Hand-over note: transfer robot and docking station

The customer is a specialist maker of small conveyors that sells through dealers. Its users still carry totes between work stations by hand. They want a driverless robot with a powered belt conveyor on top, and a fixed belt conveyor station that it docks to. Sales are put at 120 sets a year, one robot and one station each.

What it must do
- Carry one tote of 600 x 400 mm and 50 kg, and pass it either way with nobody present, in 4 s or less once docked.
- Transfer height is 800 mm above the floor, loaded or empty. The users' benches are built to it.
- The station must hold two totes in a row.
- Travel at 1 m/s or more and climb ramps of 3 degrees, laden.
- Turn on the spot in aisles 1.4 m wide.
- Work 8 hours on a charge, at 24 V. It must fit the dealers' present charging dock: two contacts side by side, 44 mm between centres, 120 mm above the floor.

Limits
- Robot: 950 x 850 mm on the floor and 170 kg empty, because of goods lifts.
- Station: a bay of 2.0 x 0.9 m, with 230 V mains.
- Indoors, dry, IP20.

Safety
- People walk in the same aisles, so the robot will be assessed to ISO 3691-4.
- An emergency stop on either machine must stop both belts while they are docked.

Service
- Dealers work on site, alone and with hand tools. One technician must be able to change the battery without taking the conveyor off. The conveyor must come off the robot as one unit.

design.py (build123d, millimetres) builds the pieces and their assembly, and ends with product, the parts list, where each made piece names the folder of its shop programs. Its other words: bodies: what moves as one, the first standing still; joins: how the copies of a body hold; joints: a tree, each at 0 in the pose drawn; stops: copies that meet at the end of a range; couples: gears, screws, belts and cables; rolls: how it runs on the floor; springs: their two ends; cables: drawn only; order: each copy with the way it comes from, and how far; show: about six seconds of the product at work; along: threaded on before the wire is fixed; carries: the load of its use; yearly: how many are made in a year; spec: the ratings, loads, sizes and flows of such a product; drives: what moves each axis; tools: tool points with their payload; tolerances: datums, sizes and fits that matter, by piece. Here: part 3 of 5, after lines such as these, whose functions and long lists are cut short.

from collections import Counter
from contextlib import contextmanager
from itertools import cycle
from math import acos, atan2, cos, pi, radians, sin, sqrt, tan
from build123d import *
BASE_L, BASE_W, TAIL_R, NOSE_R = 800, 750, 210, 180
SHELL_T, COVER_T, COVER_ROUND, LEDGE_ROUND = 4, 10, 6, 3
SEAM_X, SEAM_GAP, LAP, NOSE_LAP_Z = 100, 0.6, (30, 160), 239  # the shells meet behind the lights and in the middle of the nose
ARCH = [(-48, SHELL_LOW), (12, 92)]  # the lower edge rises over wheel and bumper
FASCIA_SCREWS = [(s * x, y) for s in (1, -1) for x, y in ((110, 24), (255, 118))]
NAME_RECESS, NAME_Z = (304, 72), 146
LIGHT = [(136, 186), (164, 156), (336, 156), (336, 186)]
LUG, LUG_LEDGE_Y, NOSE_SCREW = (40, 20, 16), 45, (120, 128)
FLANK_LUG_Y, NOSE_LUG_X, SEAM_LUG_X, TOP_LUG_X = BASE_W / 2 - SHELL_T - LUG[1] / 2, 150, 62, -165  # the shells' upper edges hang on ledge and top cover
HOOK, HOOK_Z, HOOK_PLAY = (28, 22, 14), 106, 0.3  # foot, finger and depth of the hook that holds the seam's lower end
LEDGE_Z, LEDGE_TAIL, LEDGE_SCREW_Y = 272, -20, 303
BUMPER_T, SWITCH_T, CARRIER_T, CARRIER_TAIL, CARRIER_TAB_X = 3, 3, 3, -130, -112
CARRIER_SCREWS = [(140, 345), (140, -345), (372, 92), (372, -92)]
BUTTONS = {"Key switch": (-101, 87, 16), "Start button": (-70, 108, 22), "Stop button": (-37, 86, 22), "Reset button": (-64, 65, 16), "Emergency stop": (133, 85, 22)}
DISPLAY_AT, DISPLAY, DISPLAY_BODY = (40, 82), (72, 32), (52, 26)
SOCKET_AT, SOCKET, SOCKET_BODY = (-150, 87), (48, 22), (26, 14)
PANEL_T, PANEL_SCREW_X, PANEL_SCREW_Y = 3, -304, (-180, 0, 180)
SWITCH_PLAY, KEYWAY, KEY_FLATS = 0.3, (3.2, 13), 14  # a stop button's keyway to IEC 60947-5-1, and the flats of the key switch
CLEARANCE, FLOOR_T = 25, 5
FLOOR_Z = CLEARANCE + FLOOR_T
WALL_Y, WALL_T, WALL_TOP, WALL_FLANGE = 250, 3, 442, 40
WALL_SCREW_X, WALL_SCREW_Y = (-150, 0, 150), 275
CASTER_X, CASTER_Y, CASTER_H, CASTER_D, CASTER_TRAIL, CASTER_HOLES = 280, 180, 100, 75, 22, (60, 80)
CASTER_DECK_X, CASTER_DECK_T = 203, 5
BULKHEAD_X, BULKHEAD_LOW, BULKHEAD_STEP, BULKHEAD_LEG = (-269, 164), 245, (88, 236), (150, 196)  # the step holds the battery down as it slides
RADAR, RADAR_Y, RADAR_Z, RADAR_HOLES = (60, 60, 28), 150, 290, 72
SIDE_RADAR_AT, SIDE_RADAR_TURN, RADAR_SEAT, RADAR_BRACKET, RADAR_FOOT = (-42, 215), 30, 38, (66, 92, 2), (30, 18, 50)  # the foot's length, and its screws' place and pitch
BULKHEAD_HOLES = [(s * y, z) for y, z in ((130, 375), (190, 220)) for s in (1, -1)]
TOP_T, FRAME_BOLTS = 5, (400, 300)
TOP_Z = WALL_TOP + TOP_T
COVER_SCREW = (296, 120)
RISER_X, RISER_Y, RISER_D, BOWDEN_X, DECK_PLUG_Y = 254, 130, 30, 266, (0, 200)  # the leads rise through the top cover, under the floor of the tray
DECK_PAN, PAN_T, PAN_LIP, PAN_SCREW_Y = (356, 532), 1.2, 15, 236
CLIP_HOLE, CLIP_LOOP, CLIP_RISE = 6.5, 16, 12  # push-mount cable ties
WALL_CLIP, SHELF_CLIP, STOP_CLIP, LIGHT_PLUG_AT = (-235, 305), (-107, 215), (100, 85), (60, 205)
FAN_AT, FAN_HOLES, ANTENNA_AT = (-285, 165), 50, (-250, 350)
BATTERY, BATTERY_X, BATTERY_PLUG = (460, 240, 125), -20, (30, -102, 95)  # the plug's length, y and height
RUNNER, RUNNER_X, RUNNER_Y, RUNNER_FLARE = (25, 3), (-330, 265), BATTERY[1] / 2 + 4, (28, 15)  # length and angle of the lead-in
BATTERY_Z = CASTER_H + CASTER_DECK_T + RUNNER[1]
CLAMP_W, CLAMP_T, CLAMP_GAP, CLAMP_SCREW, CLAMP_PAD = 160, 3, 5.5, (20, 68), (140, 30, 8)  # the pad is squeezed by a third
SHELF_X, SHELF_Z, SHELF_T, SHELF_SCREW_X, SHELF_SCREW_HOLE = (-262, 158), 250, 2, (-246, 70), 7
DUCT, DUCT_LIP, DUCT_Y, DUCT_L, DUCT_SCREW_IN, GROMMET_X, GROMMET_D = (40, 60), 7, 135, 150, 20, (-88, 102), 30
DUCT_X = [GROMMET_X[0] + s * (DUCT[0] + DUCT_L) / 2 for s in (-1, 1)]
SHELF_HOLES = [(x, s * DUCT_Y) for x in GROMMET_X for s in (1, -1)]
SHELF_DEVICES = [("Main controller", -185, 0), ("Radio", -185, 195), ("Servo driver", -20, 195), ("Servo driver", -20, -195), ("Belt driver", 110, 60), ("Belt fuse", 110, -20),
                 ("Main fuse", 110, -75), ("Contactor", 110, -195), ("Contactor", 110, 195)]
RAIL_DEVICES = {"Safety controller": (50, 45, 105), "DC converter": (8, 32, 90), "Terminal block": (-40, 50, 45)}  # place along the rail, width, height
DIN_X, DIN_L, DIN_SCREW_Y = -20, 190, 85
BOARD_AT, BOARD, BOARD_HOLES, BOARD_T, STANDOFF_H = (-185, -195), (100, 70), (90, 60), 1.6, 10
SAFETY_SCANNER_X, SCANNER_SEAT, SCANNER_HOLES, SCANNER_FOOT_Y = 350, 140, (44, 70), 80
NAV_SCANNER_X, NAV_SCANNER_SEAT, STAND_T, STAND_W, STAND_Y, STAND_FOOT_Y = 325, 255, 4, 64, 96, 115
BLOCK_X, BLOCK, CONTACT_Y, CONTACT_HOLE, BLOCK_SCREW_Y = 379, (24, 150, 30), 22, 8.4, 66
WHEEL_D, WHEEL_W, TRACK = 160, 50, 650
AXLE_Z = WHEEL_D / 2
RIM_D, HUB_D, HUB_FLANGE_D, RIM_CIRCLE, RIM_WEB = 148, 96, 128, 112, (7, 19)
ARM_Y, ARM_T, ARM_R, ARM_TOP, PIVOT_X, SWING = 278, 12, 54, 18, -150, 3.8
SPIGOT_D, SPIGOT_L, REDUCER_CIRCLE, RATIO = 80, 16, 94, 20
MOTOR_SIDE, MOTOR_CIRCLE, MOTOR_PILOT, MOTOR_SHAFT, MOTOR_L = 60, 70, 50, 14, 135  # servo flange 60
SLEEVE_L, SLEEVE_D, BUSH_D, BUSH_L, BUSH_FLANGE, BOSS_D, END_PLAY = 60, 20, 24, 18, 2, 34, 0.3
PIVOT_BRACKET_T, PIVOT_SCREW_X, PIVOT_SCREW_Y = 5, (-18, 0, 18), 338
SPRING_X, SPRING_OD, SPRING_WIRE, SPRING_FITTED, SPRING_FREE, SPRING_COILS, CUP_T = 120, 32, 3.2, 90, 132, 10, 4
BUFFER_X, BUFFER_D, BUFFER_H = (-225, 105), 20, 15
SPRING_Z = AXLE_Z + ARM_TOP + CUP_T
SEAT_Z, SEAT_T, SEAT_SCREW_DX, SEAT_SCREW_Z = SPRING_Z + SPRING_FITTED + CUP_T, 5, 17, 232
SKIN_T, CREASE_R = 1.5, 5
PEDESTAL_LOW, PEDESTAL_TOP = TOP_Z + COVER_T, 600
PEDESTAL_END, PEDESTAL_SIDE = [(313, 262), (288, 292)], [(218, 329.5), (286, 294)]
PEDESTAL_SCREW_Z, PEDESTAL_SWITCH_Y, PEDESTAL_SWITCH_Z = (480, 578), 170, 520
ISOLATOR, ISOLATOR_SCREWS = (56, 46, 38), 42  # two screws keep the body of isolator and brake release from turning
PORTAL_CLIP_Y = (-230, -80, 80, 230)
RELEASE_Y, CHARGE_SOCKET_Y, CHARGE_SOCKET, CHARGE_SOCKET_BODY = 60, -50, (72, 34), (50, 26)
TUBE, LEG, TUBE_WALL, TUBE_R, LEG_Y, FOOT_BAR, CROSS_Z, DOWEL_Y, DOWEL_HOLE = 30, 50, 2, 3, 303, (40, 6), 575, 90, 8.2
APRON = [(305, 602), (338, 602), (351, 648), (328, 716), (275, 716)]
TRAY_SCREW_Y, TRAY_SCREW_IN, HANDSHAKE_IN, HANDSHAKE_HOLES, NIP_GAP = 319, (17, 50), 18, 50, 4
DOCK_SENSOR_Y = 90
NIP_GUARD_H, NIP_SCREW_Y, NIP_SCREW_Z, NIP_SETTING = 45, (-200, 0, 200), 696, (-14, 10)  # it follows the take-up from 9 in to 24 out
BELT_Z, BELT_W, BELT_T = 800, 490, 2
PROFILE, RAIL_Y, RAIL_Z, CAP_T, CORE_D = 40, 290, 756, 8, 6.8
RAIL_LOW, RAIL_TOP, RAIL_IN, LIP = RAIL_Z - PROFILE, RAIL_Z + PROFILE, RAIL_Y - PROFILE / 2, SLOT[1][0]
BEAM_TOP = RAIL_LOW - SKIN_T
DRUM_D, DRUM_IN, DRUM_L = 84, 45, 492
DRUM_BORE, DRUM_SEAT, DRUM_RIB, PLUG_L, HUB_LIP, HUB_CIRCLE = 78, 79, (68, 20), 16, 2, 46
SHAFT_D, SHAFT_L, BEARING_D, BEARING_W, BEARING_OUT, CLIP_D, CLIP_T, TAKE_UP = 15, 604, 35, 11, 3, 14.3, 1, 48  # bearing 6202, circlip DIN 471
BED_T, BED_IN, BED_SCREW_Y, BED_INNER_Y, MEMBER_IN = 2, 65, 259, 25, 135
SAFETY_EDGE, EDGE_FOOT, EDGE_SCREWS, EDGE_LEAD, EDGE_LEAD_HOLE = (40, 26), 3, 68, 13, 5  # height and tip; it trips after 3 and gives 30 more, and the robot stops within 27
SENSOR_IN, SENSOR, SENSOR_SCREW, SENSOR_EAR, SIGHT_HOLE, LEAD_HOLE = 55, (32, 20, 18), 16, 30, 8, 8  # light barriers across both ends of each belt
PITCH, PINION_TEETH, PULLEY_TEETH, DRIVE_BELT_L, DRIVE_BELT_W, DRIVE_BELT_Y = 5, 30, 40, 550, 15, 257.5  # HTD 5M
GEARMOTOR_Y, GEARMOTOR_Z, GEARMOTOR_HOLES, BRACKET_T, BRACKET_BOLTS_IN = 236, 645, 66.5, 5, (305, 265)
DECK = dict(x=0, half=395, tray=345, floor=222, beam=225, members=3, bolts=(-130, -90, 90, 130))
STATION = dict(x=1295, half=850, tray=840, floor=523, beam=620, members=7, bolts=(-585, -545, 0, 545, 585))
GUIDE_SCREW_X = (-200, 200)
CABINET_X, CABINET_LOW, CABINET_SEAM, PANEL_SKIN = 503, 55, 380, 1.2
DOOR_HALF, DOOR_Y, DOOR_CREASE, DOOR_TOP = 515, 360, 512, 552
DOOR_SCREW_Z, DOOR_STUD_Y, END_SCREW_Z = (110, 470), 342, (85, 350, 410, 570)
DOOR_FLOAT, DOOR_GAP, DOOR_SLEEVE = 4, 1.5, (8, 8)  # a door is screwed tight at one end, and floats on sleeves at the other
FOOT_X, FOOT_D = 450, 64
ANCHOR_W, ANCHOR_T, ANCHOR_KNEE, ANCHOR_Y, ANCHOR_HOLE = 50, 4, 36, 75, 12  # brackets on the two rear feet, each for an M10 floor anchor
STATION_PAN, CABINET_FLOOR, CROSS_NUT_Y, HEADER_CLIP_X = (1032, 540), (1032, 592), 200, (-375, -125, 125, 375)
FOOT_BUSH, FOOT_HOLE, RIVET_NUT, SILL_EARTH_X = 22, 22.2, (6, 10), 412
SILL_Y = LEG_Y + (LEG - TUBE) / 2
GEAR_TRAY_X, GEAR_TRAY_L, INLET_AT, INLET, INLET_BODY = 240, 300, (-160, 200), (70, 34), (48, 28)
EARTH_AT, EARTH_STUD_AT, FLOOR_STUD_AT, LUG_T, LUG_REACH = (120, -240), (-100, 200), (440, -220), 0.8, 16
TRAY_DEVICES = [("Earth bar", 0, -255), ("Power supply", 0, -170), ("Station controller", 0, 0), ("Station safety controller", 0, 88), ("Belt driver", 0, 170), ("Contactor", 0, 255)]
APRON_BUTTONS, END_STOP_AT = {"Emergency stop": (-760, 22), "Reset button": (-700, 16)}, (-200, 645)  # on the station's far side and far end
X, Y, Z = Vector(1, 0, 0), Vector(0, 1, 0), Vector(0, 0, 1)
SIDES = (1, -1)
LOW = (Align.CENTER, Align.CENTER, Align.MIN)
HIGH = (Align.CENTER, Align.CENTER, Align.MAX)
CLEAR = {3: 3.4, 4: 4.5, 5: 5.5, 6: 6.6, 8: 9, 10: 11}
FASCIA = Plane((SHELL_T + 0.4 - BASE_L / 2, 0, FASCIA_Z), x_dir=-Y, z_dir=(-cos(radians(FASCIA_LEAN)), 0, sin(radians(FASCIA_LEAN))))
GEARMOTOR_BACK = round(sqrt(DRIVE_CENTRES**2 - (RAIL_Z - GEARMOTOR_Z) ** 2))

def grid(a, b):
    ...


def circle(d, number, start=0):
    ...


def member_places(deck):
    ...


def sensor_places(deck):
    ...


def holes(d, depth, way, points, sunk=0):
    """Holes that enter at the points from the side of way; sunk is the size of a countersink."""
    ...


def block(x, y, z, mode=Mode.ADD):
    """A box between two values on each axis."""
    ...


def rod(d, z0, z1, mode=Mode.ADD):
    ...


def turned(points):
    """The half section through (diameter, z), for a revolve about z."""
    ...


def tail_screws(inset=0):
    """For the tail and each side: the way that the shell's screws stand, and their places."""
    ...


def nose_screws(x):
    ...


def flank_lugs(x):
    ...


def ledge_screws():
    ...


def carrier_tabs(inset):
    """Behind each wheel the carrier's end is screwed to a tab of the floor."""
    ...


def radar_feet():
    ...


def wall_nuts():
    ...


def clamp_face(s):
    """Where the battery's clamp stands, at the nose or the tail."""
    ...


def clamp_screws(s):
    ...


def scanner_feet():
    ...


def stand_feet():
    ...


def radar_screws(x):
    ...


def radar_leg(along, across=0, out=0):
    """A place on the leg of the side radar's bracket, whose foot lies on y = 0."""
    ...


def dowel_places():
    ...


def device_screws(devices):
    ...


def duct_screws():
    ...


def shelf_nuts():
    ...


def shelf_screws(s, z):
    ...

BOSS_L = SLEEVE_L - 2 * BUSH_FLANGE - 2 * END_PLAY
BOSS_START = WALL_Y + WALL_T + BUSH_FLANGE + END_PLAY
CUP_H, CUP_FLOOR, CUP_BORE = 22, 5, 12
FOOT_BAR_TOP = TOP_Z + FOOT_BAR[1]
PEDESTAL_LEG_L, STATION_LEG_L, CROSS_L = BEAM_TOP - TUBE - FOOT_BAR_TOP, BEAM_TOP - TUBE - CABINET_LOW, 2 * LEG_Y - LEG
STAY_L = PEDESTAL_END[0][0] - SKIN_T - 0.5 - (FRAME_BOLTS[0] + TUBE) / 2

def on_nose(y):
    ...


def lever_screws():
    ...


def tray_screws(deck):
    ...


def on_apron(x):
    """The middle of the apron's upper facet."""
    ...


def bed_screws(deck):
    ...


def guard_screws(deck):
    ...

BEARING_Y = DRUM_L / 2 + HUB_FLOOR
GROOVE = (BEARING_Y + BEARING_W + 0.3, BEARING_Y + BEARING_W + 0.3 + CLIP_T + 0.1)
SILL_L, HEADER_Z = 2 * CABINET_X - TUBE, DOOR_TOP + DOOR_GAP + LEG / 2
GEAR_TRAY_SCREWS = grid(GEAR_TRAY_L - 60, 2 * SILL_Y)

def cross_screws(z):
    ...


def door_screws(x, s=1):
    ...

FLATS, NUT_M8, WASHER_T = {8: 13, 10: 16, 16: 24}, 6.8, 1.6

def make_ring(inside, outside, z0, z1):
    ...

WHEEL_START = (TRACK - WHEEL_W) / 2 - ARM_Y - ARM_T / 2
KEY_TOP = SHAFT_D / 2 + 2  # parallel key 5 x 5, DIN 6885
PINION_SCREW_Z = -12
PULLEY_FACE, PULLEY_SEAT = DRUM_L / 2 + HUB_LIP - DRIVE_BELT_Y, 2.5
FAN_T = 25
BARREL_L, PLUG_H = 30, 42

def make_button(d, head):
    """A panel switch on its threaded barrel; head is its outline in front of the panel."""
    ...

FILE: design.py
def make_key_switch(d=16):
    with BuildPart() as part:
        add(make_button(d, [(d + 5, 0), (d + 5, 4), (d + 1, 6), (0, 6)]))
        block((-1.5, 1.5), (-d / 2, d / 2), (6, 6 + d / 2))
        for s in SIDES:
            block((s * KEY_FLATS / 2, s * d), (-d, d), (-BARREL_L, 0), Mode.SUBTRACT)
    return part.part


def make_plug(d):
    """A panel socket with the lead's plug in it."""
    return make_button(d, [(d + 4, 0), (d + 4, 3), (d - 2, 3), (d - 2, 6), (d + 2, 6), (d + 2, 28), (d - 4, PLUG_H), (0, PLUG_H)])


def make_isolator():
    """z = 0 is the inner face of the panel."""
    with BuildPart() as part:
        Box(*ISOLATOR, align=HIGH)
        rod(22, 0, 12)
        block((-9, 9), (-2.5, 2.5), (12, 28))
        holes(4, 9, Z, [(s * ISOLATOR_SCREWS / 2, 0, 0) for s in SIDES])
    return part.part


def make_panel_unit(face, body, depth):
    """A bezel with two tapped holes, on a body that passes through the panel."""
    with BuildPart() as part:
        with BuildSketch():
            RectangleRounded(*face, 3)
        extrude(amount=6)
        block((-body[0] / 2, body[0] / 2), (-body[1] / 2, body[1] / 2), (-depth, 0))
        block((-body[0] / 2, body[0] / 2), (2 - body[1] / 2, body[1] / 2 - 2), (5, 6), Mode.SUBTRACT)
        holes(3, 5.5, -Z, [(s * (face[0] - 9) / 2, 0, 0) for s in SIDES])
    return part.part


def make_load_sensor():
    """It looks toward -y from x = 0; it lies on its ear, or is screwed face down."""
    (l, w, h), lens = SENSOR, 10
    with BuildPart() as part:
        block((-lens, l - lens), (-w / 2, w / 2), (0, h))
        block((0, SENSOR_EAR + 8), (-w / 2, w / 2), (0, 4))
        holes(SIGHT_HOLE, 1, -Y, [(0, -w / 2, h / 2)])
        holes(CLEAR[5], w, Y, [(SENSOR_SCREW, w / 2, h / 2)])
        holes(CLEAR[5], 4, Z, [(SENSOR_EAR, 0, 4)])
    return part.part


def make_handshake_unit():
    with BuildPart() as part:
        Box(24, HANDSHAKE_HOLES + 14, 20, align=HIGH)
        block((11, 12), (-20, 20), (-16, -4), Mode.SUBTRACT)
        holes(3, 8, Z, [(0, s * HANDSHAKE_HOLES / 2, 0) for s in SIDES])
    return part.part


def make_earth_lug():
    with BuildPart() as part:
        add(make_ring(4.3, 8, 0, LUG_T))
        block((3, LUG_REACH), (-2, 2), (0, LUG_T))
        block((8, LUG_REACH), (-2, 2), (0, 4))
    return part.part


CHARGE_LUG = (1.5, 12, 18)  # thickness, offset and length of its barrel


def make_charging_lug():
    t, offset, length = CHARGE_LUG
    with BuildPart() as part:
        add(make_ring(8.4, 15, 0, t))
        block((6, offset), (-3.5, 3.5), (0, t))
        with Locations((offset, 0)):
            Cylinder(3.5, length, align=LOW)
    return part.part


FOOT_STEM = (22, 100)


def make_levelling_foot():
    with BuildPart() as part:
        revolve(turned([(0, 0), (FOOT_D, 0), (FOOT_D, 9, 3), (28, FOOT_STEM[0]), (16, FOOT_STEM[0]), (16, FOOT_STEM[1]), (0, FOOT_STEM[1])]))
    return part.part


# ---------------------------------------------------------------- Where each copy goes, in the order of assembly


PLACES, BODIES, JOINS, ORDER, JOINTS, COUPLES, STOPS, SPRINGS, DRIVES, WHEELS = {}, {"chassis": []}, [], [], [], [], [], [], [], []
benches = [ORDER]


def at(point=(0, 0, 0), z=Z, x=None):
    return Location(Plane(Vector(point), z_dir=z, x_dir=x if x is not None else (X if abs(Vector(z).X) < 0.9 else Y)))


def half_turns(point=(0, 0, 0)):
    """A place, and the same turned half round the upright through the point."""
    return [at(point), at(point, x=-X)]


def copies(name, places, body="chassis"):
    names = [f"{name}-{len(PLACES.get(name, [])) + k + 1}" for k in range(len(places))]
    PLACES.setdefault(name, []).extend(places)
    BODIES.setdefault(body, []).extend(names)
    return names


def step(names, way=None, travel=60, **more):
    benches[-1].append({"put": names, **({"from": list(way), "travel": travel} if way is not None else {}), **more})
    return names


def put(name, places, way=None, travel=60, body="chassis", **more):
    return step(copies(name, places if isinstance(places, list) else [places], body), way, travel, **more)


def fit(name, way, points, body="chassis", travel=None):
    """Screws, nuts and the like: they stand along way, and come from there."""
    length = name.split(",")[0].rpartition("x")[2]
    return put(name, [at(p, way) for p in points], way, travel or 12 + (int(length) if length.isdigit() else 8), body)


def join(how, first, second):
    """Welds are MAG fillets, but weld nuts are projection-welded. Glue is methacrylate on ABS and acrylic, contact adhesive on rubber and foam, and its own tape on a light strip."""
    JOINS.extend([a, b, how] for a, b in zip(first, second * len(first) if len(second) == 1 else second))


def clinch(d, way, points, sheet, body="chassis", kind=""):
    """Self-clinching nuts, pressed in from the side of way."""
    join("press", fit(f"Clinch nut M{d}{kind}", way, points, body), sheet)


def rivet(way, points, tube, body="chassis"):
    join("crimp", fit("Rivet nut M4", way, points, body), tube)  # upset behind the wall with a setting tool


CLIPS = {}


def clip(name, point, way, along, host, body="chassis"):
    """A cable tie, pushed into its hole; the middle of its loop is kept for the leads."""
    join("snap", put("Cable clip", at(point, way, along), way, 10, body), host)
    CLIPS[name] = Vector(point) + way * CLIP_RISE


@contextmanager
def aside(name, way=None, travel=60, **more):
    """What is put inside is built on a bench, and goes on as one."""
    benches.append([])
    yield
    ORDER.append({"group": name, "steps": benches.pop()})
    step(["@" + name], way, travel, **more)


def hinge(name, on, point, axis=Y, **more):
    JOINTS.append({"name": name, "type": "hinge", "on": on, "moves": name, "at": list(point), "axis": list(axis), **more})


def fit_tabs(name, screws, up, base, body="chassis"):
    """Tapped tabs behind the screws of a cover; up is the way that they stand off what they are welded to."""
    join("weld", put(name, [at(p, way, up.cross(way)) for way, points in screws for p in points], up, 40, body), base)


def build_chassis():
    floor, top = put("Floor plate", at()), CASTER_H + CASTER_DECK_T
    decks = put("Nose caster deck", at(), Z) + put("Tail caster deck", at(x=-X), Z)
    walls = put("Left wall", at(), Y) + put("Right wall", at(), -Y)
    bulkheads = put("Bulkhead", [at((x, 0, 0)) for x in BULKHEAD_X], Z, 220)
    join("weld", decks + walls, floor)
    fit_tabs("Cover tab", tail_screws(SHELL_T) + carrier_tabs(CARRIER_T), Z, floor)
    for s, wall in zip(SIDES, walls):
        join("weld", decks + bulkheads, [wall])
        clinch(6, -Z, [(x, s * WALL_SCREW_Y, WALL_TOP - WALL_T) for x in WALL_SCREW_X], [wall])
        clinch(6, -Y * s, [(SPRING_X + d * SEAT_SCREW_DX, s * WALL_Y, SEAT_SCREW_Z) for d in SIDES], [wall])
        clinch(4, -Y * s, [(x, s * WALL_Y, z) for x, z in wall_nuts()], [wall])
        fit_tabs("Cover tab", [(Z, shelf_screws(s, SHELF_Z))], -Y * s, [wall])
    for d, deck in zip(SIDES, decks):
        join("weld", fit("Weld nut M8", Z, [(d * CASTER_X + a, s * CASTER_Y + b, top) for s in SIDES for a, b in grid(*CASTER_HOLES)]), [deck])
    runners = put("Battery runner", [at((sum(RUNNER_X) / 2, s * RUNNER_Y, top), x=-X * s) for s in SIDES], -X, 700)
    for deck in decks:
        join("weld", runners, [deck])
    clinch(4, X, radar_screws(BULKHEAD_X[0] + SHELF_T / 2), bulkheads[:1])
    for x, plate in zip(BULKHEAD_X, bulkheads):
        join("snap", put("Grommet", [at((x - 1, y, z), X) for y, z in BULKHEAD_HOLES], X, 20), [plate])
    for k, (x, y) in enumerate(grid(2 * CASTER_X, 2 * CASTER_Y), 1):
        swivel, wheel, axle = f"caster {k} swivel", f"caster {k} wheel", (x - CASTER_TRAIL, y, CASTER_D / 2)
        pair = copies("Caster wheel", [at(axle, Y * s) for s in SIDES], wheel)
        step(copies("Caster plate", [at((x, y, 0))]) + copies("Caster fork", [at((x, y, 0))], swivel) + pair, -Z, 120)
        fit("Cap screw M8x16, thread lock", -Z, [(x + a, y + b, CASTER_H - 5) for a, b in grid(*CASTER_HOLES)])
        hinge(swivel, "chassis", (x, y, CASTER_H - 12), Z)
        hinge(wheel, swivel, axle)
        WHEELS.append([wheel, *pair])

def build_drive(side, s):
    out, arm, wheel, rotor = Y * s, f"{side} arm", f"{side} wheel", f"{side} rotor"
    face, pivot = ARM_Y + ARM_T / 2, lambda y: (PIVOT_X, s * y, AXLE_Z)
    axis = lambda y: at((0, s * y, AXLE_Z), out, -X * s)
    ring = lambda d, number, y, start=0: [(a, s * y, AXLE_Z + b) for a, b in circle(d, number, start)]
    buffers = fit("Buffer", Z, [(x, s * ARM_Y, FLOOR_Z) for x in BUFFER_X])
    fit("Countersunk screw M6x12, thread lock", -Z, [(x, s * ARM_Y, CLEARANCE) for x in BUFFER_X])
    with aside(f"{side} drive unit", path=[[0, 0, 10], [0, s * 260, 0]]):
        plate = put("Swing arm", at((0, s * ARM_Y, AXLE_Z), -Y), body=arm)
        boss = put("Pivot boss", at(pivot(BOSS_START), out), out, 50, arm)
        join("press", boss, plate)
        join("press", fit("Pivot bush", out, [pivot(BOSS_START + BOSS_L)], arm, 25) + fit("Pivot bush", -out, [pivot(BOSS_START)], arm, 25), boss)
        put("Pivot sleeve", at(pivot(WALL_Y + WALL_T), out), out, 70)
        housing, hub, sun = (copies(f"Reducer {n}", [axis(face)], b) for n, b in (("housing", arm), ("hub", wheel), ("input", rotor)))
        step(housing + hub + sun, out, 30)
        fit("Cap screw M5x20, thread lock", -out, ring(REDUCER_CIRCLE, 6, face - ARM_T), arm)
        motor, shaft = (copies(n, [axis(face - SPIGOT_L)], b) for n, b in (("Servo motor", arm), ("Servo shaft", rotor)))
        step(motor + shaft, -out, 40)
        fit("Cap screw M4x16, thread lock", -out, ring(MOTOR_CIRCLE, 4, face - SPIGOT_L - 7, 45), arm)
        with aside(wheel, out):
            rim = put("Rim", axis(face + WHEEL_START), body=wheel)
            tyre = put("Tyre", axis(face + WHEEL_START), body=wheel, in_place="poured")  # injected onto the rim in its mould
            join("overmould", tyre, rim)
        fit("Cap screw M5x20, thread lock", out, ring(RIM_CIRCLE, 8, face + WHEEL_START + RIM_WEB[1]), wheel)
        fit("Spring cup", Z, [(SPRING_X, s * ARM_Y, AXLE_Z + ARM_TOP)], arm)
        fit("Cap screw M5x10, thread lock", Z, [(SPRING_X, s * ARM_Y, AXLE_Z + ARM_TOP + CUP_FLOOR)], arm, 40)
    lug = WALL_Y + WALL_T + SLEEVE_L
    put("Pivot bracket", at((PIVOT_X, s * lug, FLOOR_Z), x=X * s), Z, 90)
    fit("Hex bolt M10x90", out, [pivot(lug + PIVOT_BRACKET_T)])
    fit("Lock nut M10", -out, [pivot(WALL_Y)], travel=30)
    fit("Cap screw M5x10, thread lock", Z, [(PIVOT_X + x, s * PIVOT_SCREW_Y, FLOOR_Z + PIVOT_BRACKET_T) for x in PIVOT_SCREW_X])
    spring = fit("Suspension spring", Z, [(SPRING_X, s * ARM_Y, SPRING_Z)], travel=30)
    with aside(f"{side} spring seat", Z, 30):
        put("Spring bracket", at((SPRING_X, s * (WALL_Y + WALL_T), SEAT_Z), x=X * s))
        fit("Spring cup", -Z, [(SPRING_X, s * ARM_Y, SEAT_Z)])
        fit("Cap screw M5x10, thread lock", -Z, [(SPRING_X, s * ARM_Y, SEAT_Z - CUP_FLOOR)], travel=40)
    fit("Cap screw M6x12, thread lock", out, [(SPRING_X + d * SEAT_SCREW_DX, s * (WALL_Y + WALL_T + SEAT_T), SEAT_SCREW_Z) for d in SIDES])
    hinge(arm, "chassis", pivot(ARM_Y), -Y, range=[-SWING, SWING])
    hinge(wheel, arm, (0, s * TRACK / 2, AXLE_Z))
    hinge(rotor, arm, (0, s * face, AXLE_Z))
    STOPS.extend({"joint": arm, "at": end, "between": plate + [buffer]} for end, buffer in zip((SWING, -SWING), buffers))
    SPRINGS.append({"copy": spring[0], "from": [arm, [SPRING_X, s * ARM_Y, SPRING_Z]], "to": ["chassis", [SPRING_X, s * ARM_Y, SPRING_Z + SPRING_FITTED]]})
    COUPLES.append({"follows": rotor, "drive": wheel, "ratio": -RATIO, "between": sun + hub, "unit": True})
    DRIVES.append({"joint": wheel, "by": motor + shaft, "rated": 11, "peak": 33, "speed": 860, "brake": True})
    WHEELS.append([wheel, *tyre])


def fit_devices(devices, origin, body):
    for name, x, y in devices:
        put(name, at(origin + (x, y, 0)), Z, body=body)
    fit("Button screw M4x8, nylon patch", Z, [origin + (x, y, 2) for x, y in device_screws(devices)], body)


def fit_clamp(s):
    deck = CASTER_H + CASTER_DECK_T
    with aside(f"battery clamp {s:+d}", X * s, 200):
        clamp = put("Battery stop" if s > 0 else "Battery clamp", at((clamp_face(s), 0, deck), x=X * s))
        join("glue", put("Clamp pad", at((clamp_face(s), 0, deck + 27), -X * s, Y), -X * s), clamp)
        for d in SIDES if s > 0 else ():
            clip(("nose", d), (clamp_face(s) + CLAMP_T, d * STOP_CLIP[0], deck + STOP_CLIP[1]), X, Y, clamp)
    fit("Button screw M5x8, thread lock", Z, [(x, y, deck + CLAMP_T) for x, y in clamp_screws(s)])


def fit_side_radar(s):
    """It looks out through the flank of the tail shell, turned to the rear."""
    face, t = s * (WALL_Y + WALL_T), RADAR_BRACKET[2]
    place = at((SIDE_RADAR_AT[0], face, SIDE_RADAR_AT[1]), Z * s)
    on_leg = lambda *point: (place * Pos(radar_leg(*point))).position
    out = on_leg(0, 0, 1) - on_leg(0)
    with aside(f"side radar {s:+d}", Y * s):
        bracket = put("Radar bracket", place)
        clinch(4, -out, [on_leg(RADAR_SEAT, d * RADAR_HOLES / 2) for d in SIDES], bracket)
        put("Safety radar", at(on_leg(RADAR_SEAT, 0, t), out, -Z * s), out)
        fit("Button screw M4x8, nylon patch", out, [on_leg(RADAR_SEAT, d * RADAR_HOLES / 2, t + 2) for d in SIDES])
    fit("Button screw M4x8, nylon patch", Y * s, [(x, face + s * t, z) for x, z in radar_feet()])


def build_electrics():
    deck = CASTER_H + CASTER_DECK_T
    with aside("bumper", X, 560):
        layers = [put(name, at(), X, 560) for name in ("Bumper carrier", "Bumper cushion", "Bumper switch", "Bumper")]
        for inner, outer in (*zip(layers, layers[1:]), layers[::2]):
            join("glue", outer, inner)
    for way, points in [(Z, [(x, y, FLOOR_Z + CARRIER_T) for x, y in CARRIER_SCREWS])] + carrier_tabs(0):
        fit("Button screw M5x8, thread lock", way, points)
    fit_clamp(1)
    with aside("charging block", Z, 200):
        put("Contact block", at((BLOCK_X, 0, deck)))
        studs = lambda x: [(BLOCK_X + x, s * CONTACT_Y, deck + BLOCK[2] / 2) for s in SIDES]
        back = -BLOCK[0] / 2 - NUT_M8
        fit("Charging contact", X, studs(BLOCK[0] / 2), travel=45)
        fit("Nut M8", -X, studs(-BLOCK[0] / 2))
        put("Charging lug", [at(p, -X, Y * s) for s, p in zip(SIDES, studs(back))], -X, 20)
        fit("Nut M8", -X, studs(back - CHARGE_LUG[0]))
    fit("Cap screw M5x35, thread lock", Z, [(BLOCK_X, s * BLOCK_SCREW_Y, deck + BLOCK[2]) for s in SIDES])
    with aside("safety scanner", Z, 200):
        put("Scanner bracket", at())
        put("Safety scanner", at((SAFETY_SCANNER_X, 0, SCANNER_SEAT)), Z)
        fit("Button screw M4x8, nylon patch", -Z, [(SAFETY_SCANNER_X - 15 + x, y, SCANNER_SEAT - 2) for x, y in grid(*SCANNER_HOLES)])
    fit("Button screw M5x8, thread lock", Z, [(x, y, deck + 2) for x, y in scanner_feet()])
    with aside("navigation scanner", Z, 200):
        put("Scanner stand", at())
        put("Navigation scanner", at((NAV_SCANNER_X, 0, NAV_SCANNER_SEAT)), Z)
        fit("Button screw M4x12, nylon patch", -Z, [(NAV_SCANNER_X - 15 + x, y, NAV_SCANNER_SEAT - STAND_T) for x, y in grid(*SCANNER_HOLES)])
    fit("Button screw M5x10, nylon patch", Z, [(x, y, deck + STAND_T) for x, y in stand_feet()])
    back = BULKHEAD_X[0] - SHELF_T / 2
    put("Safety radar", [at((back, s * RADAR_Y, RADAR_Z), -X, -Z * s) for s in SIDES], -X)  # it sees through the tail shell
    fit("Button screw M4x8, nylon patch", -X, radar_screws(back - 2))
    for s, name in zip(SIDES, ("Fan", "Sounder")):
        face = s * (WALL_Y + WALL_T)
        fit_side_radar(s)
        fit_switch("Light plug", 16, Plane((LIGHT_PLUG_AT[0], face, LIGHT_PLUG_AT[1]), X, Y * s), WALL_T)
        fit(name, Y * s, [(FAN_AT[0], face, FAN_AT[1])])
        fit("Cap screw M4x30, nylon patch", Y * s, [(FAN_AT[0] + x, face + s * FAN_T, FAN_AT[1] + z) for x, z in grid(FAN_HOLES, FAN_HOLES)[::3]])
    with aside("electronics", Z, 200):
        panel, top = put("Electronics panel", at((0, 0, SHELF_Z))), Vector(0, 0, SHELF_Z + SHELF_T)
        board = [Vector(BOARD_AT[0] + x, BOARD_AT[1] + y, SHELF_Z) for x, y in grid(*BOARD_HOLES)]
        clinch(4, -Z, [(x, y, SHELF_Z) for x, y in shelf_nuts()], panel)
        for s in SIDES:
            clip(("shelf", s), (SHELF_CLIP[0], s * SHELF_CLIP[1], SHELF_Z), -Z, Y, panel)
        join("press", put("Standoff", [at(p) for p in board], -Z, 15), panel)
        join("snap", put("Grommet", [at((x, y, SHELF_Z)) for x, y in SHELF_HOLES], Z, 20), panel)
        put("Output board", at((*BOARD_AT, SHELF_Z + STANDOFF_H)), Z)
        fit("Pan screw M3x6", Z, [p + Z * (STANDOFF_H + BOARD_T) for p in board])
        rail = put("Device rail", at(top + X * DIN_X), Z)
        fit("Button screw M4x8, nylon patch", Z, [top + (DIN_X, s * DIN_SCREW_Y, 1) for s in SIDES])
        for name, (y, *_) in RAIL_DEVICES.items():
            join("snap", put(name, at(top + (DIN_X, y, 0)), Z), rail)
        fit_devices(SHELF_DEVICES, top, "chassis")
        put("Wiring duct", [at(top + (x, s * DUCT_Y, 0)) for x in DUCT_X for s in SIDES], Z, 70)
        put("Cross duct", at(top + X * GROMMET_X[0], x=Y), Z, 70)
        fit("Button screw M4x8, nylon patch", Z, [top + (x, y, 2) for x, y in duct_screws()], travel=70)
    for s, wall in zip(SIDES, ("Left wall-1", "Right wall-1")):
        fit_cover_screws(10, Z, shelf_screws(s, SHELF_Z + SHELF_T))
        clip(("wall", s), (WALL_CLIP[0], s * (WALL_Y + WALL_T), WALL_CLIP[1]), Y * s, X, [wall])
        fit_switch("Antenna", 16, Plane((ANTENNA_AT[0], s * (WALL_Y + WALL_T), ANTENNA_AT[1]), X, Y * s), WALL_T)


def fit_switch(name, d, plane, t, body="chassis"):
    put(name, Location(plane), plane.z_dir, BARREL_L + 10, body)
    put(f"Panel nut M{d}", at(plane.origin - plane.z_dir * t, -plane.z_dir), -plane.z_dir, BARREL_L + 10, body)


def fit_panel_unit(name, face, plane, t, body="chassis"):
    put(name, Location(plane), plane.z_dir, 45, body)
    fit("Pan screw M3x8" if t > 2 else "Pan screw M3x6", -plane.z_dir, [plane.from_local_coords((s * (face[0] - 9) / 2, 0, -t)) for s in SIDES], body)


def fit_cover_screws(length, way, points, washer="Large"):
    fit(f"{washer} washer", way, points)
    fit(f"{'Button' if washer == 'Large' else washer} screw M5x{length}, nylon patch", way, [Vector(p) + way * 1.2 for p in points])


def fit_lug(point, top, inward, shell):
    with aside(f"lug {len(PLACES.get('Shell lug', [])) + 1}", inward, 30):
        lug = put("Shell lug", at((*point, top - LUG[2]), x=inward.cross(Z)))
        join("press", fit("Insert M5", Z, [(*point, top)]), lug)  # melted in
    join("glue", lug, shell)


def close_base():
    """The battery and both shells go on last, and come off with everything else in place: the tail shell first, which bares the plugs of the lights."""
    put("Battery", at((BATTERY_X, 0, BATTERY_Z)), -X, 640)
    fit_clamp(-1)
    with aside("nose shell", X, 330):
        halves = put("Left nose shell", at()) + put("Right nose shell", at(), -Y, 20)
        join("glue", halves, put("Lap strip", at((BASE_L / 2 - SHELL_T, 0, NOSE_LAP_Z), -X, Z), -X, 20))
        for s, name, half, front, flank in zip(SIDES, ("Left lens", "Right lens"), halves, ledge_screws()[2:], flank_lugs(NOSE_LUG_X)):
            join("glue", put(name, at(), Y * s, 20) + put("Light strip", at((0, 0, (1 - s) / 2 * (LIGHT[0][1] + LIGHT[1][1])), Z * s), -Y * s, 20), [half])
            join("glue", put("Lap strip", at((SEAM_X, s * (BASE_W / 2 - SHELL_T), (ARCH[1][1] + LEDGE_Z) / 2), -Y * s), -Y * s, 20), [half])
            fit_lug(front, LEDGE_Z, -X, [half])
            fit_lug(flank, LEDGE_Z, -Y * s, [half])
    fit_cover_screws(16, Z, [(x, y, LEDGE_Z + COVER_T) for x, y in ledge_screws()[2:]])
    fit_cover_screws(10, X, nose_screws(BASE_L / 2))
    with aside("tail shell", -X, 530):
        tail = put("Tail shell", at())
        join("glue", put("Name plate", at((SHELL_T - BASE_L / 2, 0, NAME_Z), X), X, 20) + put("Skirt", at(), -Z, 20), tail)
        for s, seam, top in zip(SIDES, flank_lugs(SEAM_LUG_X), flank_lugs(TOP_LUG_X)):
            fit_lug(seam, LEDGE_Z, -Y * s, tail)
            fit_lug(top, TOP_Z, -Y * s, tail)
            join("glue", put("Seam hook", at((SEAM_X - LAP[0] / 2 - 3, s * (BASE_W / 2 - SHELL_T), HOOK_Z + COVER_T / 2), -Z * s), -Y * s, 20), tail)
    for way, points in tail_screws():
        fit_cover_screws(10, way, points, "White")
    lugs = [(*p, z + COVER_T) for x, z in ((NOSE_LUG_X, LEDGE_Z), (SEAM_LUG_X, LEDGE_Z), (TOP_LUG_X, TOP_Z)) for p in flank_lugs(x)]
    fit_cover_screws(16, Z, lugs, "Black")


def build_skin():
    put("Ledge cover", at((0, 0, LEDGE_Z)), path=[[0, 0, 70], [430, 0, 0]])
    fit_cover_screws(16, Z, [(x, y, LEDGE_Z + COVER_T) for x, y in ledge_screws()[:2]])
    with aside("top", Z, 140):
        plate = put("Top plate", at((0, 0, WALL_TOP)))
        join("weld", put("Hood", at(), -Z) + fit("Weld nut M10", -Z, [(x, y, WALL_TOP) for x, y in grid(*FRAME_BOLTS)]), plate)
        join("press", fit("Dowel", Z, [(x, y, WALL_TOP) for x, y in dowel_places()]), plate)
        with aside("controls", -X, 80):
            front, out = FASCIA.offset(-COVER_T), FASCIA.z_dir
            panel = put("Control panel", Location(FASCIA))
            clinch(5, -Z, [(PANEL_SCREW_X, y, WALL_TOP - PANEL_T) for y in PANEL_SCREW_Y], panel)
            on_panel = lambda x, y, across=front.x_dir: Plane(front.from_local_coords((x, y)), across, out)
            for name, (x, y, d) in BUTTONS.items():
                fit_switch(name, d, on_panel(x, y), PANEL_T)
            fit_panel_unit("Display", DISPLAY, on_panel(*DISPLAY_AT), PANEL_T)
            fit_panel_unit("Pendant socket", SOCKET, on_panel(*SOCKET_AT, front.y_dir), PANEL_T)
            with aside("fascia", out):
                fascia = put("Fascia", Location(FASCIA))
                join("press", fit("Insert M4", -out, [front.from_local_coords(p) for p in FASCIA_SCREWS]), fascia)  # melted in
            fit("Button screw M4x8, nylon patch", -out, [front.from_local_coords((*p, -PANEL_T)) for p in FASCIA_SCREWS])
        fit("Countersunk screw M5x12, nylon patch", Z, [(PANEL_SCREW_X, y, TOP_Z) for y in PANEL_SCREW_Y])
    fit("Cap screw M6x16, thread lock", Z, [(x, s * WALL_SCREW_Y, TOP_Z) for x in WALL_SCREW_X for s in SIDES])
    with aside("top cover", Z):
        put("Top cover", at((0, 0, TOP_Z)))
        for y in DECK_PLUG_Y:
            fit_switch("Deck plug", 22, Plane((RISER_X, y, PEDESTAL_LOW)), COVER_T)
    put("Pedestal tail", at(x=-X), Z)
    with aside("pedestal nose", Z):
        put("Pedestal nose", at())
        fit_switch("Emergency stop", 22, on_nose(PEDESTAL_SWITCH_Y), SKIN_T)
        for name, y in (("Isolator", -PEDESTAL_SWITCH_Y), ("Brake release", RELEASE_Y)):
            put(name, Location(on_nose(y).offset(-SKIN_T)), -X, 40)
            fit("Panel nut M22", X, [on_nose(y).origin], travel=40)
        fit("Button screw M4x8, nylon patch", X, lever_screws())
        fit_panel_unit("Charging socket", CHARGE_SOCKET, on_nose(CHARGE_SOCKET_Y), SKIN_T)
    fit("Button screw M5x16, nylon patch", Z, [(x, y, PEDESTAL_LOW + SKIN_T) for x, y in grid(2 * COVER_SCREW[0], 2 * COVER_SCREW[1])])


def build_drum(name, x, way, driven, frame):
    axis = lambda y, s=1: at((x, y, RAIL_Z), Y * s)
    hinge(name, frame, (x, 0, RAIL_Z))
    with aside(name, way, 100):
        drum, pulley = put("Drum tube", axis(0), body=name), []
        hubs = [put("Drive hub" if driven and s > 0 else "Drum hub", axis(s * DRUM_L / 2, s), Y * s, 30, name) for s in SIDES]
        shaft = put("Drum shaft", axis(0), Y, SHAFT_L, frame)
        for s, hub in zip(SIDES, hubs):
            inner, outer = copies("Bearing inner ring", [axis(s * BEARING_Y, s)], frame), copies("Bearing outer ring", [axis(s * BEARING_Y, s)], name)
            step(inner + outer, Y * s, 80)
            join("press", hub + outer, drum + hub)
            join("snap", put("Circlip", axis(s * (GROOVE[0] + 0.05), s), Y * s, 60, frame), shaft)
        if driven:
            pulley = put("Drum pulley", axis(DRIVE_BELT_Y), Y, 70, name)
            fit("Cap screw M4x20, thread lock", Y, [(x + a, DRIVE_BELT_Y + PULLEY_SEAT, RAIL_Z + b) for a, b in circle(HUB_CIRCLE, 3)], name)
    return drum, pulley


def fit_load_sensor(deck, x, frame):
    """On the deck it looks through the left guide; on the station it lies on the left rail."""
    _, w, h = SENSOR
    if deck is DECK:
        way, seat = Y, Vector(x, RAIL_Y + (PROFILE + w) / 2, RAIL_TOP + (PROFILE - h) / 2)
        head, grip = seat + (SENSOR_SCREW, w / 2, h / 2), w
    else:
        way, seat = Z, Vector(deck["x"] + x, RAIL_Y, RAIL_TOP)
        head, grip = seat + (SENSOR_EAR, 0, 4), 4
    put("Slot nut M5", at(head - way * grip, way), X * (x / abs(x)), 100, frame)
    put("Load sensor", at(seat), way, body=frame)
    fit(f"Button screw M5x{grip + 10}, thread lock", way, [head], frame)


def build_conveyor(deck, name, frame):
    """Aprons, conveyor, gearmotor and tray ends, on the two beams of a frame."""
    x0, half, kind = deck["x"], deck["half"], name.capitalize()
    members, slot_z, low = [x0 + x for x in member_places(deck)], RAIL_Z + PROFILE / 2, APRON[0][1]
    drive_x, motor = x0 + half - DRUM_IN, f"{name} gearmotor"
    for s, place in zip(SIDES, half_turns((x0, 0, 0))):
        with aside(f"{name} apron {s:+d}", Y * s, 80):
            buttons = APRON_BUTTONS if deck is STATION and s > 0 else {}
            sheet = put("Station switch apron" if buttons else f"{kind} apron", place, body=frame)
            clinch(4, Z, [(x0 + d * (deck["tray"] - x), s * TRAY_SCREW_Y, low + SKIN_T) for d in SIDES for x in tray_screws(deck)], sheet, frame)
            for button, (x, d) in buttons.items():
                fit_switch(button, d, on_apron(x0 + x), SKIN_T, frame)
    with aside(f"{name} conveyor", Z):
        for k, x in enumerate(members):
            with aside(f"{name} cross member {k + 1}", Z):
                put("Cross member", at((x, 0, slot_z), x=Y), body=frame)
                for s in SIDES:
                    for y in sorted(y for along, y in bed_screws(deck) if x0 + along == x):
                        put("Slot nut M4", at((x, s * y, RAIL_TOP), x=Y), Y * s, RAIL_IN + 20 - y, frame)
                    fit("Button screw M8x16, thread lock", Y * s, [(x, s * (RAIL_IN + LIP), slot_z)], frame)
        rails = [put(f"{kind} rail", at((x0, s * RAIL_Y, RAIL_Z), x=X * s), X, 2 * half, frame)[0] for s in SIDES]
        join("press", put("Cable bush", at((x0, RAIL_Y, RAIL_Z - PROFILE / 2), Y), Y, 40, frame), rails[:1])
        put("Slot nut M8", [at((x0 + x, s * RAIL_Y, RAIL_LOW), -Z) for x in deck["bolts"] for s in SIDES], X, 2 * half, frame)
        put(f"{kind} bed", half_turns((x0, 0, RAIL_TOP)), Z, body=frame)
        fit("Countersunk screw M4x12, thread lock", Z, [(x0 + x, s * y, RAIL_TOP + BED_T) for x, y in bed_screws(deck) for s in SIDES], frame)
        drum, pulley = build_drum(f"{name} drum", drive_x, X, True, frame)
        idler, _ = build_drum(f"{name} idler", x0 - half + DRUM_IN, -X, False, frame)
        for d, s in grid(2, 2):
            with aside(f"{name} drum guard {d:+.0f} {s:+.0f}", X * d, 120):
                guard = put("Drum guard", at((x0 + d * (half - DRUM_IN), s * BED_SCREW_Y, RAIL_Z), x=X * d), body=frame)
                clinch(4, -Z, [(x0 + x, s * y, RAIL_TOP - BED_T) for x, y in guard_screws(deck) if x * d > 0], guard, frame)
        fit("Countersunk screw M4x12, thread lock", Z, [(x0 + x, s * y, RAIL_TOP + BED_T) for x, y in guard_screws(deck) for s in SIDES], frame)
        for s in SIDES if deck is DECK else ():
            with aside(f"guide {s:+d}", X, 2 * half):
                put("Side guide", at((0, s * RAIL_Y, RAIL_TOP + PROFILE / 2)))
                put("Button screw M8x16, thread lock", [at((x, s * RAIL_Y, RAIL_TOP + LIP)) for x in GUIDE_SCREW_X], X, 2 * half)
                put("Slot nut M8", [at((x, s * RAIL_Y, RAIL_TOP)) for x in GUIDE_SCREW_X], -Z, 20)
        for x in sensor_places(deck):
            fit_load_sensor(deck, x, frame)
        for d in SIDES:
            ends = lambda x, heights: [(x0 + d * x, s * RAIL_Y, z) for s in SIDES for z in heights]
            cores, docking = [RAIL_Z - PROFILE / 2, slot_z], deck is DECK and d > 0
            plates = put("Edge plate" if docking else "Rail end plate", [at(p, X * d, Z) for p in ends(half - CAP_T, [RAIL_Z])], X * d, body=frame)
            if deck is DECK:
                cores.append(RAIL_TOP + PROFILE / 2)
                fit("Guide cap", X * d, ends(half - CAP_T, cores[2:]))
            fit("Countersunk screw M8x25, thread lock", X * d, ends(half, cores), frame)
            fit("Take-up screw M6x55, nylon patch", X * d, ends(half, [RAIL_Z]), frame)
            if docking:
                join("press", fit("Lead bush", X, [(half - CAP_T, s * (RAIL_Y - EDGE_LEAD), cores[0]) for s in SIDES]), plates)
                put("Safety edge", [at(p, X, Z) for p in ends(half, [RAIL_Z])], X)
                fit("Button screw M4x10, nylon patch", X, ends(half + EDGE_FOOT, [RAIL_Z + s * EDGE_SCREWS / 2 for s in SIDES]), travel=50)
        belt = put(f"{kind} belt", at((x0, 0, RAIL_Z)), body=frame, in_place="threaded")
    axis = lambda y: at((drive_x - GEARMOTOR_BACK, y, GEARMOTOR_Z), Y, -X)
    with aside(motor, path=[[-150, 0, 0], [0, 0, -120], [0, 320, 0]] if deck is DECK else [[0, 0, -120]]):
        put("Motor bracket", at((drive_x - GEARMOTOR_BACK, 0, GEARMOTOR_Z)), body=frame)
        unit = step(copies("Gearmotor", [axis(GEARMOTOR_Y) * Rot(0, 0, 180)], frame) + copies("Gearmotor shaft", [axis(GEARMOTOR_Y)], motor), -Y, 40)
        fit("Button screw M5x14, thread lock", Y, [(axis(GEARMOTOR_Y + BRACKET_T) * Pos(a, b)).position for a, b in grid(GEARMOTOR_HOLES, GEARMOTOR_HOLES)], frame)
        pinion = put("Pinion", axis(DRIVE_BELT_Y), Y, 35, motor)
        fit("Set screw M4x5, thread lock", Z, [(axis(DRIVE_BELT_Y) * Pos(0, KEY_TOP + 5, PINION_SCREW_Z)).position], motor)
    under = [(x0 + x, s * RAIL_Y, BEAM_TOP - TUBE) for x in deck["bolts"] for s in SIDES]
    through_bracket = [p for p in under if p[1] > 0 and x0 + half - p[0] in BRACKET_BOLTS_IN]
    for length, seats in ((45, [Vector(p) for p in under if p not in through_bracket]), (50, [Vector(p) - Z * BRACKET_T for p in through_bracket])):
        fit("Washer M8", -Z, seats, frame, 200)
        fit(f"Cap screw M8x{length}, thread lock", -Z, [p - Z * WASHER_T for p in seats], frame, 200)
    # It is endless: hung on the pulley before the drum goes in, and laid on the pinion here
    toothed = put("Drive belt", at((drive_x, DRIVE_BELT_Y, RAIL_Z)), body=frame, in_place="wound")
    for d, place in zip(SIDES, half_turns((x0, 0, 0))):
        with aside(f"{name} tray end {d:+d}", X * d, deck["tray"] - deck["floor"] + 20):
            switched = deck is STATION and d > 0
            end = put("Station switch end" if switched else f"{kind} tray end", place, body=frame)
            if switched:
                fit_switch("Emergency stop", 22, Plane((x0 + deck["tray"], *END_STOP_AT), Y, X), SKIN_T, frame)
            if (d > 0) == (deck is DECK):
                for part, y in [("Handshake unit", 0)] + [("Dock sensor", DOCK_SENSOR_Y)] * (deck is STATION):
                    unit_at = Vector(x0 + d * (deck["tray"] - HANDSHAKE_IN), y, low)
                    put(part, at(unit_at - Z * SKIN_T, x=X * d), -Z, body=frame)
                    fit("Pan screw M3x6", Z, [unit_at + Y * (s * HANDSHAKE_HOLES / 2) for s in SIDES], frame)
            if deck is STATION:
                screws = lambda out: [(x0 + d * (deck["tray"] + out), y, NIP_SCREW_Z) for y in NIP_SCREW_Y]
                clinch(4, -X * d, screws(-SKIN_T), end, frame)
                put("Nip guard", at(screws(0)[1], X * d, Y * d), X * d, body=frame)
                fit("White screw M4x8, nylon patch", X * d, screws(SKIN_T), frame)
        fit("Button screw M4x8, nylon patch", -Z, [(x0 + d * (deck["tray"] - x), s * TRAY_SCREW_Y, low - SKIN_T) for x in tray_screws(deck) for s in SIDES], frame)
    hinge(motor, frame, axis(GEARMOTOR_Y).position)
    COUPLES.append({"follows": motor, "drive": f"{name} drum", "between": pinion + pulley, "belt": toothed[0]})
    COUPLES.append({"follows": f"{name} idler", "drive": f"{name} drum", "between": idler + drum, "belt": belt[0]})
    DRIVES.append({"joint": f"{name} drum", "by": unit, "rated": 8.8, "peak": 13, "speed": 540, "brake": True})


def fit_beam(deck, name, s, frame):
    """A beam with the sleeves that keep the conveyor's screws from crushing it."""
    with aside(f"{name} {s:+d}".lower(), Z):
        beam = put(name, at((deck["x"], s * RAIL_Y, BEAM_TOP - TUBE / 2)), body=frame)
        join("weld", put("Beam sleeve", [at((deck["x"] + x, s * RAIL_Y, BEAM_TOP - TUBE)) for x in deck["bolts"]], -Z, 40, frame), beam)
    return beam


def build_pedestal():
    half = FRAME_BOLTS[0] / 2
    put("Deck pan", at((0, 0, TOP_Z)), Z)
    fit("Button screw M5x8, thread lock", Z, [(0, s * PAN_SCREW_Y, TOP_Z + PAN_T) for s in SIDES])
    with aside("pedestal", Z, 160):
        portals = []
        for d in SIDES:
            with aside(f"portal {d:+d}", Z):
                bar = put("Foot bar", at((d * half, 0, TOP_Z)))
                legs = put("Pedestal leg", [at((d * half, s * LEG_Y, FOOT_BAR_TOP + PEDESTAL_LEG_L / 2), -X * s, Z) for s in SIDES], Z)
                join("weld", legs, bar)
                cross = put("Portal tube", at((d * half, 0, CROSS_Z), x=Y), X)
                join("weld", legs + put("Panel stay", [at((d * (half + (TUBE + STAY_L) / 2), s * PEDESTAL_SWITCH_Y, CROSS_Z)) for s in SIDES], X * d), cross)
                for s, leg in zip(SIDES, legs):
                    rivet(Y * s, [(d * half, s * (LEG_Y + LEG / 2), z) for z in PEDESTAL_SCREW_Z], [leg])
                portals.append(legs)
        beams = [fit_beam(DECK, "Pedestal beam", s, "chassis")[0] for s in SIDES]
        for legs in portals:
            join("weld", legs, beams)
        for y in DECK_PLUG_Y:
            clip(("under portal", y), (half, y, CROSS_Z - TUBE / 2), -Z, X, ["Portal tube-1"])
        for y in PORTAL_CLIP_Y[:3]:
            clip(("portal", y), (half - TUBE / 2, y, CROSS_Z), -X, Y, ["Portal tube-1"])
    fit("Cap screw M10x20, thread lock", Z, [(x, y, FOOT_BAR_TOP) for x, y in grid(*FRAME_BOLTS)], travel=160)
    build_conveyor(DECK, "deck", "chassis")
    for s, place in zip(SIDES, half_turns()):
        put("Pedestal side", place, Y * s)
        fit("White screw M4x12, nylon patch", Y * s, [(d * half, s * PEDESTAL_SIDE[0][1], z) for d in SIDES for z in PEDESTAL_SCREW_Z])


def fit_earth(fastener, point, way, lead):
    for k, name in enumerate(("Earth lock washer", "Earth lug", fastener)):
        put(name, at(point + way * (k * LUG_T), way, lead), way, 20, "station")

def build_station():
    x0, on, sill_z = STATION["x"], "station", CABINET_LOW + TUBE / 2
    overrun = x0 - STATION["half"] - DECK["half"] - SAFETY_EDGE[0]
    # The station is a machine of its own that stands on the floor; this slide is only the robot's way to it
    JOINTS.append({"name": "approach", "type": "slide", "on": "chassis", "moves": on, "at": [DECK["half"], 0, BELT_Z], "axis": [1, 0, 0], "range": [-overrun, 1000], "loose": True})
    STOPS.append({"joint": "approach", "at": -overrun, "between": ["Safety edge-1", "Rail end plate-5"]})
    with aside("station", X, 300):
        ends = []
        for d in SIDES:
            with aside(f"station end {d:+d}", X * d):
                x = x0 + d * CABINET_X
                legs = put("Station leg", [at((x, s * LEG_Y, CABINET_LOW + STATION_LEG_L / 2), X * d, Z) for s in SIDES], body=on)
                for way, z in ((-Z, sill_z), (Z, CROSS_Z)):
                    cross = put("Cross tube", at((x, 0, z), way, Y), X, body=on)
                    join("weld", legs, cross)
                    rivet(way, [Vector(x, s * CROSS_NUT_Y, z) + way * TUBE / 2 for s in SIDES], cross, on)
                for s, leg in zip(SIDES, legs):
                    rivet(X * d, [(x + d * TUBE / 2, s * LEG_Y, z) for z in END_SCREW_Z], [leg], on)
                ends.append(legs)
        for k, s in enumerate(SIDES):
            sill = put("Sill", at((x0, s * SILL_Y, sill_z)), Y * s, body=on)
            rails = sill + put("Header", at((x0, s * SILL_Y, HEADER_Z), x=X * s), Y * s, body=on) + fit_beam(STATION, "Station beam", s, on)
            for legs in ends:
                join("weld", rails, [legs[k]])
            join("weld", fit("Foot bush", Z, [(x0 + d * FOOT_X, s * SILL_Y, CABINET_LOW) for d in SIDES], on, 40), sill)
            rivet(Z, [(x0 + x, s * SILL_Y, CABINET_LOW + TUBE) for x in [GEAR_TRAY_X + x for x, _ in GEAR_TRAY_SCREWS[::2]] + [SILL_EARTH_X]], sill, on)
            for d, legs in zip(SIDES, ends):
                fit_tabs("Door tab", [(X * d, door_screws(x0 + d * (DOOR_HALF - SKIN_T - DOOR_FLOAT * (d != s)), s))], Y * s, [legs[k]], on)
        for x in HEADER_CLIP_X:
            clip(("header", x), (x0 + x, SILL_Y - TUBE / 2, HEADER_Z), -Y, X, ["Header-1"], on)
        with aside("cabinet floor", -Z):
            floor, stud = put("Cabinet floor", at((x0, 0, CABINET_LOW - PAN_T)), body=on), Vector(x0, 0, CABINET_LOW) + FLOOR_STUD_AT
            join("press", put("Earth stud", at(stud - Z * PAN_T), -Z, 20, on), floor)
            fit_earth("Earth nut", stud, Z, Y)
        fit("Button screw M4x12, nylon patch", -Z, [X * x0 + p for p in cross_screws(CABINET_LOW - PAN_T)], on)
        put("Station pan", at((x0, 0, CROSS_Z + TUBE / 2)), Z, 140, on)
        fit("Button screw M4x12, nylon patch", Z, [X * x0 + p for p in cross_screws(CROSS_Z + TUBE / 2 + PAN_T)], on)
        for k, (x, y) in enumerate(grid(2 * FOOT_X, 2 * SILL_Y), 1):
            with aside(f"foot {k}", -Z, 70):
                put("Levelling foot", at((x0 + x, y, 0)), body=on)
                if y > 0:
                    put("Floor bracket", at((x0 + x, y, 0)), Z, 90, on)
                    put("Thin nut M16", at((x0 + x, y, FOOT_STEM[0] + ANCHOR_T)), Z, 90, on)
                put("Thin nut M16", at((x0 + x, y, CABINET_LOW - 8)), Z, 70, on)
        tray = Vector(x0 + GEAR_TRAY_X, 0, CABINET_LOW + TUBE + SHELF_T)
        with aside("gear tray", path=[[0, 0, 20], [0, -700, 0]]):
            sheet = put("Gear tray", at(tray - Z * SHELF_T), body=on)
            clinch(4, -Z, [tray + (*p, -SHELF_T) for p in device_screws(TRAY_DEVICES) + [EARTH_AT]], sheet, on)
            fit_devices(TRAY_DEVICES, tray, on)
            fit_earth("Earth screw M4x8", tray + EARTH_AT, Z, Y)
        fit("Button screw M4x12, nylon patch", Z, [tray + p for p in GEAR_TRAY_SCREWS], on)
        fit_earth("Earth screw M4x12", Vector(x0 + SILL_EARTH_X, -SILL_Y, CABINET_LOW + TUBE), Z, Y)
        for d in SIDES:
            face = Vector(x0 + d * (CABINET_X + TUBE / 2), 0, 0)
            put("Upper end panel", at(face, x=X * d), X * d, body=on)
            with aside(f"lower panel {d:+d}", X * d):
                panel = put("Inlet panel" if d > 0 else "Lower end panel", at(face, x=X * d), body=on)
                if d > 0:
                    join("press", put("Earth stud", at(face + (PANEL_SKIN, *EARTH_STUD_AT), -X), X, 20, on), panel)  # the panel is masked round it, and bare under the lock washer
                    fit_earth("Earth nut", face + (0, *EARTH_STUD_AT), -X, -Z)
                    fit_panel_unit("Mains inlet", INLET, Plane(face + (PANEL_SKIN, *INLET_AT), Y, X), PANEL_SKIN, on)
            fit("Black screw M4x12, nylon patch", X * d, [face + (d * PANEL_SKIN, s * LEG_Y, z) for s in SIDES for z in END_SCREW_Z], on)
        build_conveyor(STATION, "station", on)
        for s, place in zip(SIDES, half_turns((x0, 0, 0))):
            with aside(f"door {s:+d}", Y * s, 80):
                door, stud = put("Door", place, body=on), Vector(x0, s * DOOR_STUD_Y, CABINET_LOW - DOOR_GAP)
                join("press", put("Earth stud", at(stud - Z * SKIN_T), -Z, 20, on), door)  # the door is masked round it, and bare under the lock washer
                fit_earth("Earth nut", stud, Z, X)
            tab = DOOR_HALF - SKIN_T - DOOR_FLOAT
            fit("White screw M5x10, nylon patch", X * s, door_screws(x0 + s * DOOR_HALF, s), on)
            fit("Door sleeve", -X * s, door_screws(x0 - s * tab, s), on)
            fit("White screw M5x16, nylon patch", -X * s, door_screws(x0 - s * (tab + DOOR_SLEEVE[1]), s), on)


build_chassis()
build_drive("left", 1)
build_drive("right", -1)
build_electrics()
build_skin()
build_pedestal()
close_base()
build_station()


# ---------------------------------------------------------------- Wiring
#
# Rail          Source                                                  Feeds
# Battery 24 V  battery, 60 A fuse, isolator, 16 mm2                    terminals: contactor, converter; charging contacts by the second contactor, 48 A, 10 mm2;
#                                                                       charging socket by a 30 A branch fuse and no contactor, 6 mm2, so that a cable charger wakes a flat pack
# Drive 24 V    safety contactor, 100 A                                 two servo drivers (35 A peak, 10 mm2); by 10 mm2 the 20 A belt fuse, and from it the belt driver (15 A peak, 2.5 mm2)
# Logic 24 V    DC converter, 5 A                                       main and safety controller, output board, and by their cables radio, scanners, radars and sensors
# Station 24 V  power supply, 10 A, from the earthed 230 V inlet (4 A)  station controller, station safety controller, and by its contactor the belt driver
# Earth         inlet, to a bar with one terminal for each 1.5 mm2 lead power supply, gear tray, floor, frame, both doors, inlet panel
#
# Red and black cables are single cores, out and back; each of the others holds all the cores of its device.
# On the shelf the leads lie in ducts, and are tied where they leave them; elsewhere clips and grommets hold them. The deck and the nose shell each come off at two plugs.
# Wheel motors and their encoders: a power and an encoder cable from each servo driver, and the encoder's second channel to the safety controller.
# Belt motors and their Hall encoders: one cable from each belt driver.
# The three brakes of the robot, light strips, sounder, fan and charging contactor: one channel each of the output board. The station's brake: its belt driver.
# On that board the supply, the signals, the brakes, the brakes' feed and the other loads each have a kind of plug of their own.
# Start and stop button, display, the data of pendant and navigation scanner, the key's signal contact, load sensors and the handshake's data: the main controller; in the station, its own.
#
# The robot's safety controller reads both emergency stops, the reset button, bumper switch, both safety edges, both scanners, all four radars, the brake release's switch,
# the key switch's mode, the pendant's emergency stop and enabling switch, the charging socket's pilot and the station's beam.
# It stops by category 1: the drivers ramp down at 1.2 m/s2, then it drops the contactor, their torque and the feed of the brakes.
# The brakes stop a moving robot only if that ramp or the power fails: 2 x 10 N m give 250 N, and the tail casters stay down to 345 N.
# It reads speed and direction from the encoders: the field ahead is 1 m long at 1.2 m/s; backing, turning on the spot and the way in to a station are held to 0.2 m/s.
# A turn on the spot needs a clear ring of 600 radius, which the scanners watch ahead, the side radars along the flanks and the tail radars behind.
# A plug in the charging socket keeps the contactor open. With the key at manual the drives run only while the pendant's enabling switch is held, at 0.2 m/s.
# The brake release lifts both brakes by Bowden cables, with or without power, and its switch keeps the drives off.
#
# Hand-over: each safety controller sends a beam through its handshake unit for as long as its own stop circuit is closed, and reads the other's.
# Without the station's beam the deck belt stays off, and the field ahead stays 600 long, so that the cabinet stops the robot while the decks are still 150 apart.
# With it the field shortens to 400, its sides stay live, and the robot creeps in at 0.05 m/s, from which it stops in 4; the safety edges end an overrun.
# The station's safety controller reads its two emergency stops, its reset button, the dock sensor and the robot's beam, and drops its contactor.
# It needs the robot's beam only while the dock sensor sees a robot, and closes again by itself; only an emergency stop needs the reset.


CABLES, RED, BLACK_CORE, BLUE, GREY, ORANGE, EARTH = [], "#c0281e rubber", "black rubber", "#24409a rubber", "#85888c rubber", "#e07818 rubber", "green-yellow rubber"
BEND, UNDER_SHELF, WINDOW_Z, TRAY_LEAD_Z = 3.3, 205, 224, 625
DUCT_TOP, FRONT_DROP_X, GROMMET_BORE = SHELF_Z + SHELF_T + DUCT[1], DUCT_X[1] + DUCT_L / 2 - 12, GROMMET_D - 6
LANES, LEVELS, TAKEN = cycle((0, 8, -4, 4, -8)), cycle((8, 0, 12, 4)), Counter()  # places across a duct, and heights in it
PLUG_ROWS = {"Main controller": (-45, 9, 2.5), "Safety controller": (-26, 4, 14)}  # first plug, pitch, and half the distance of the two rows
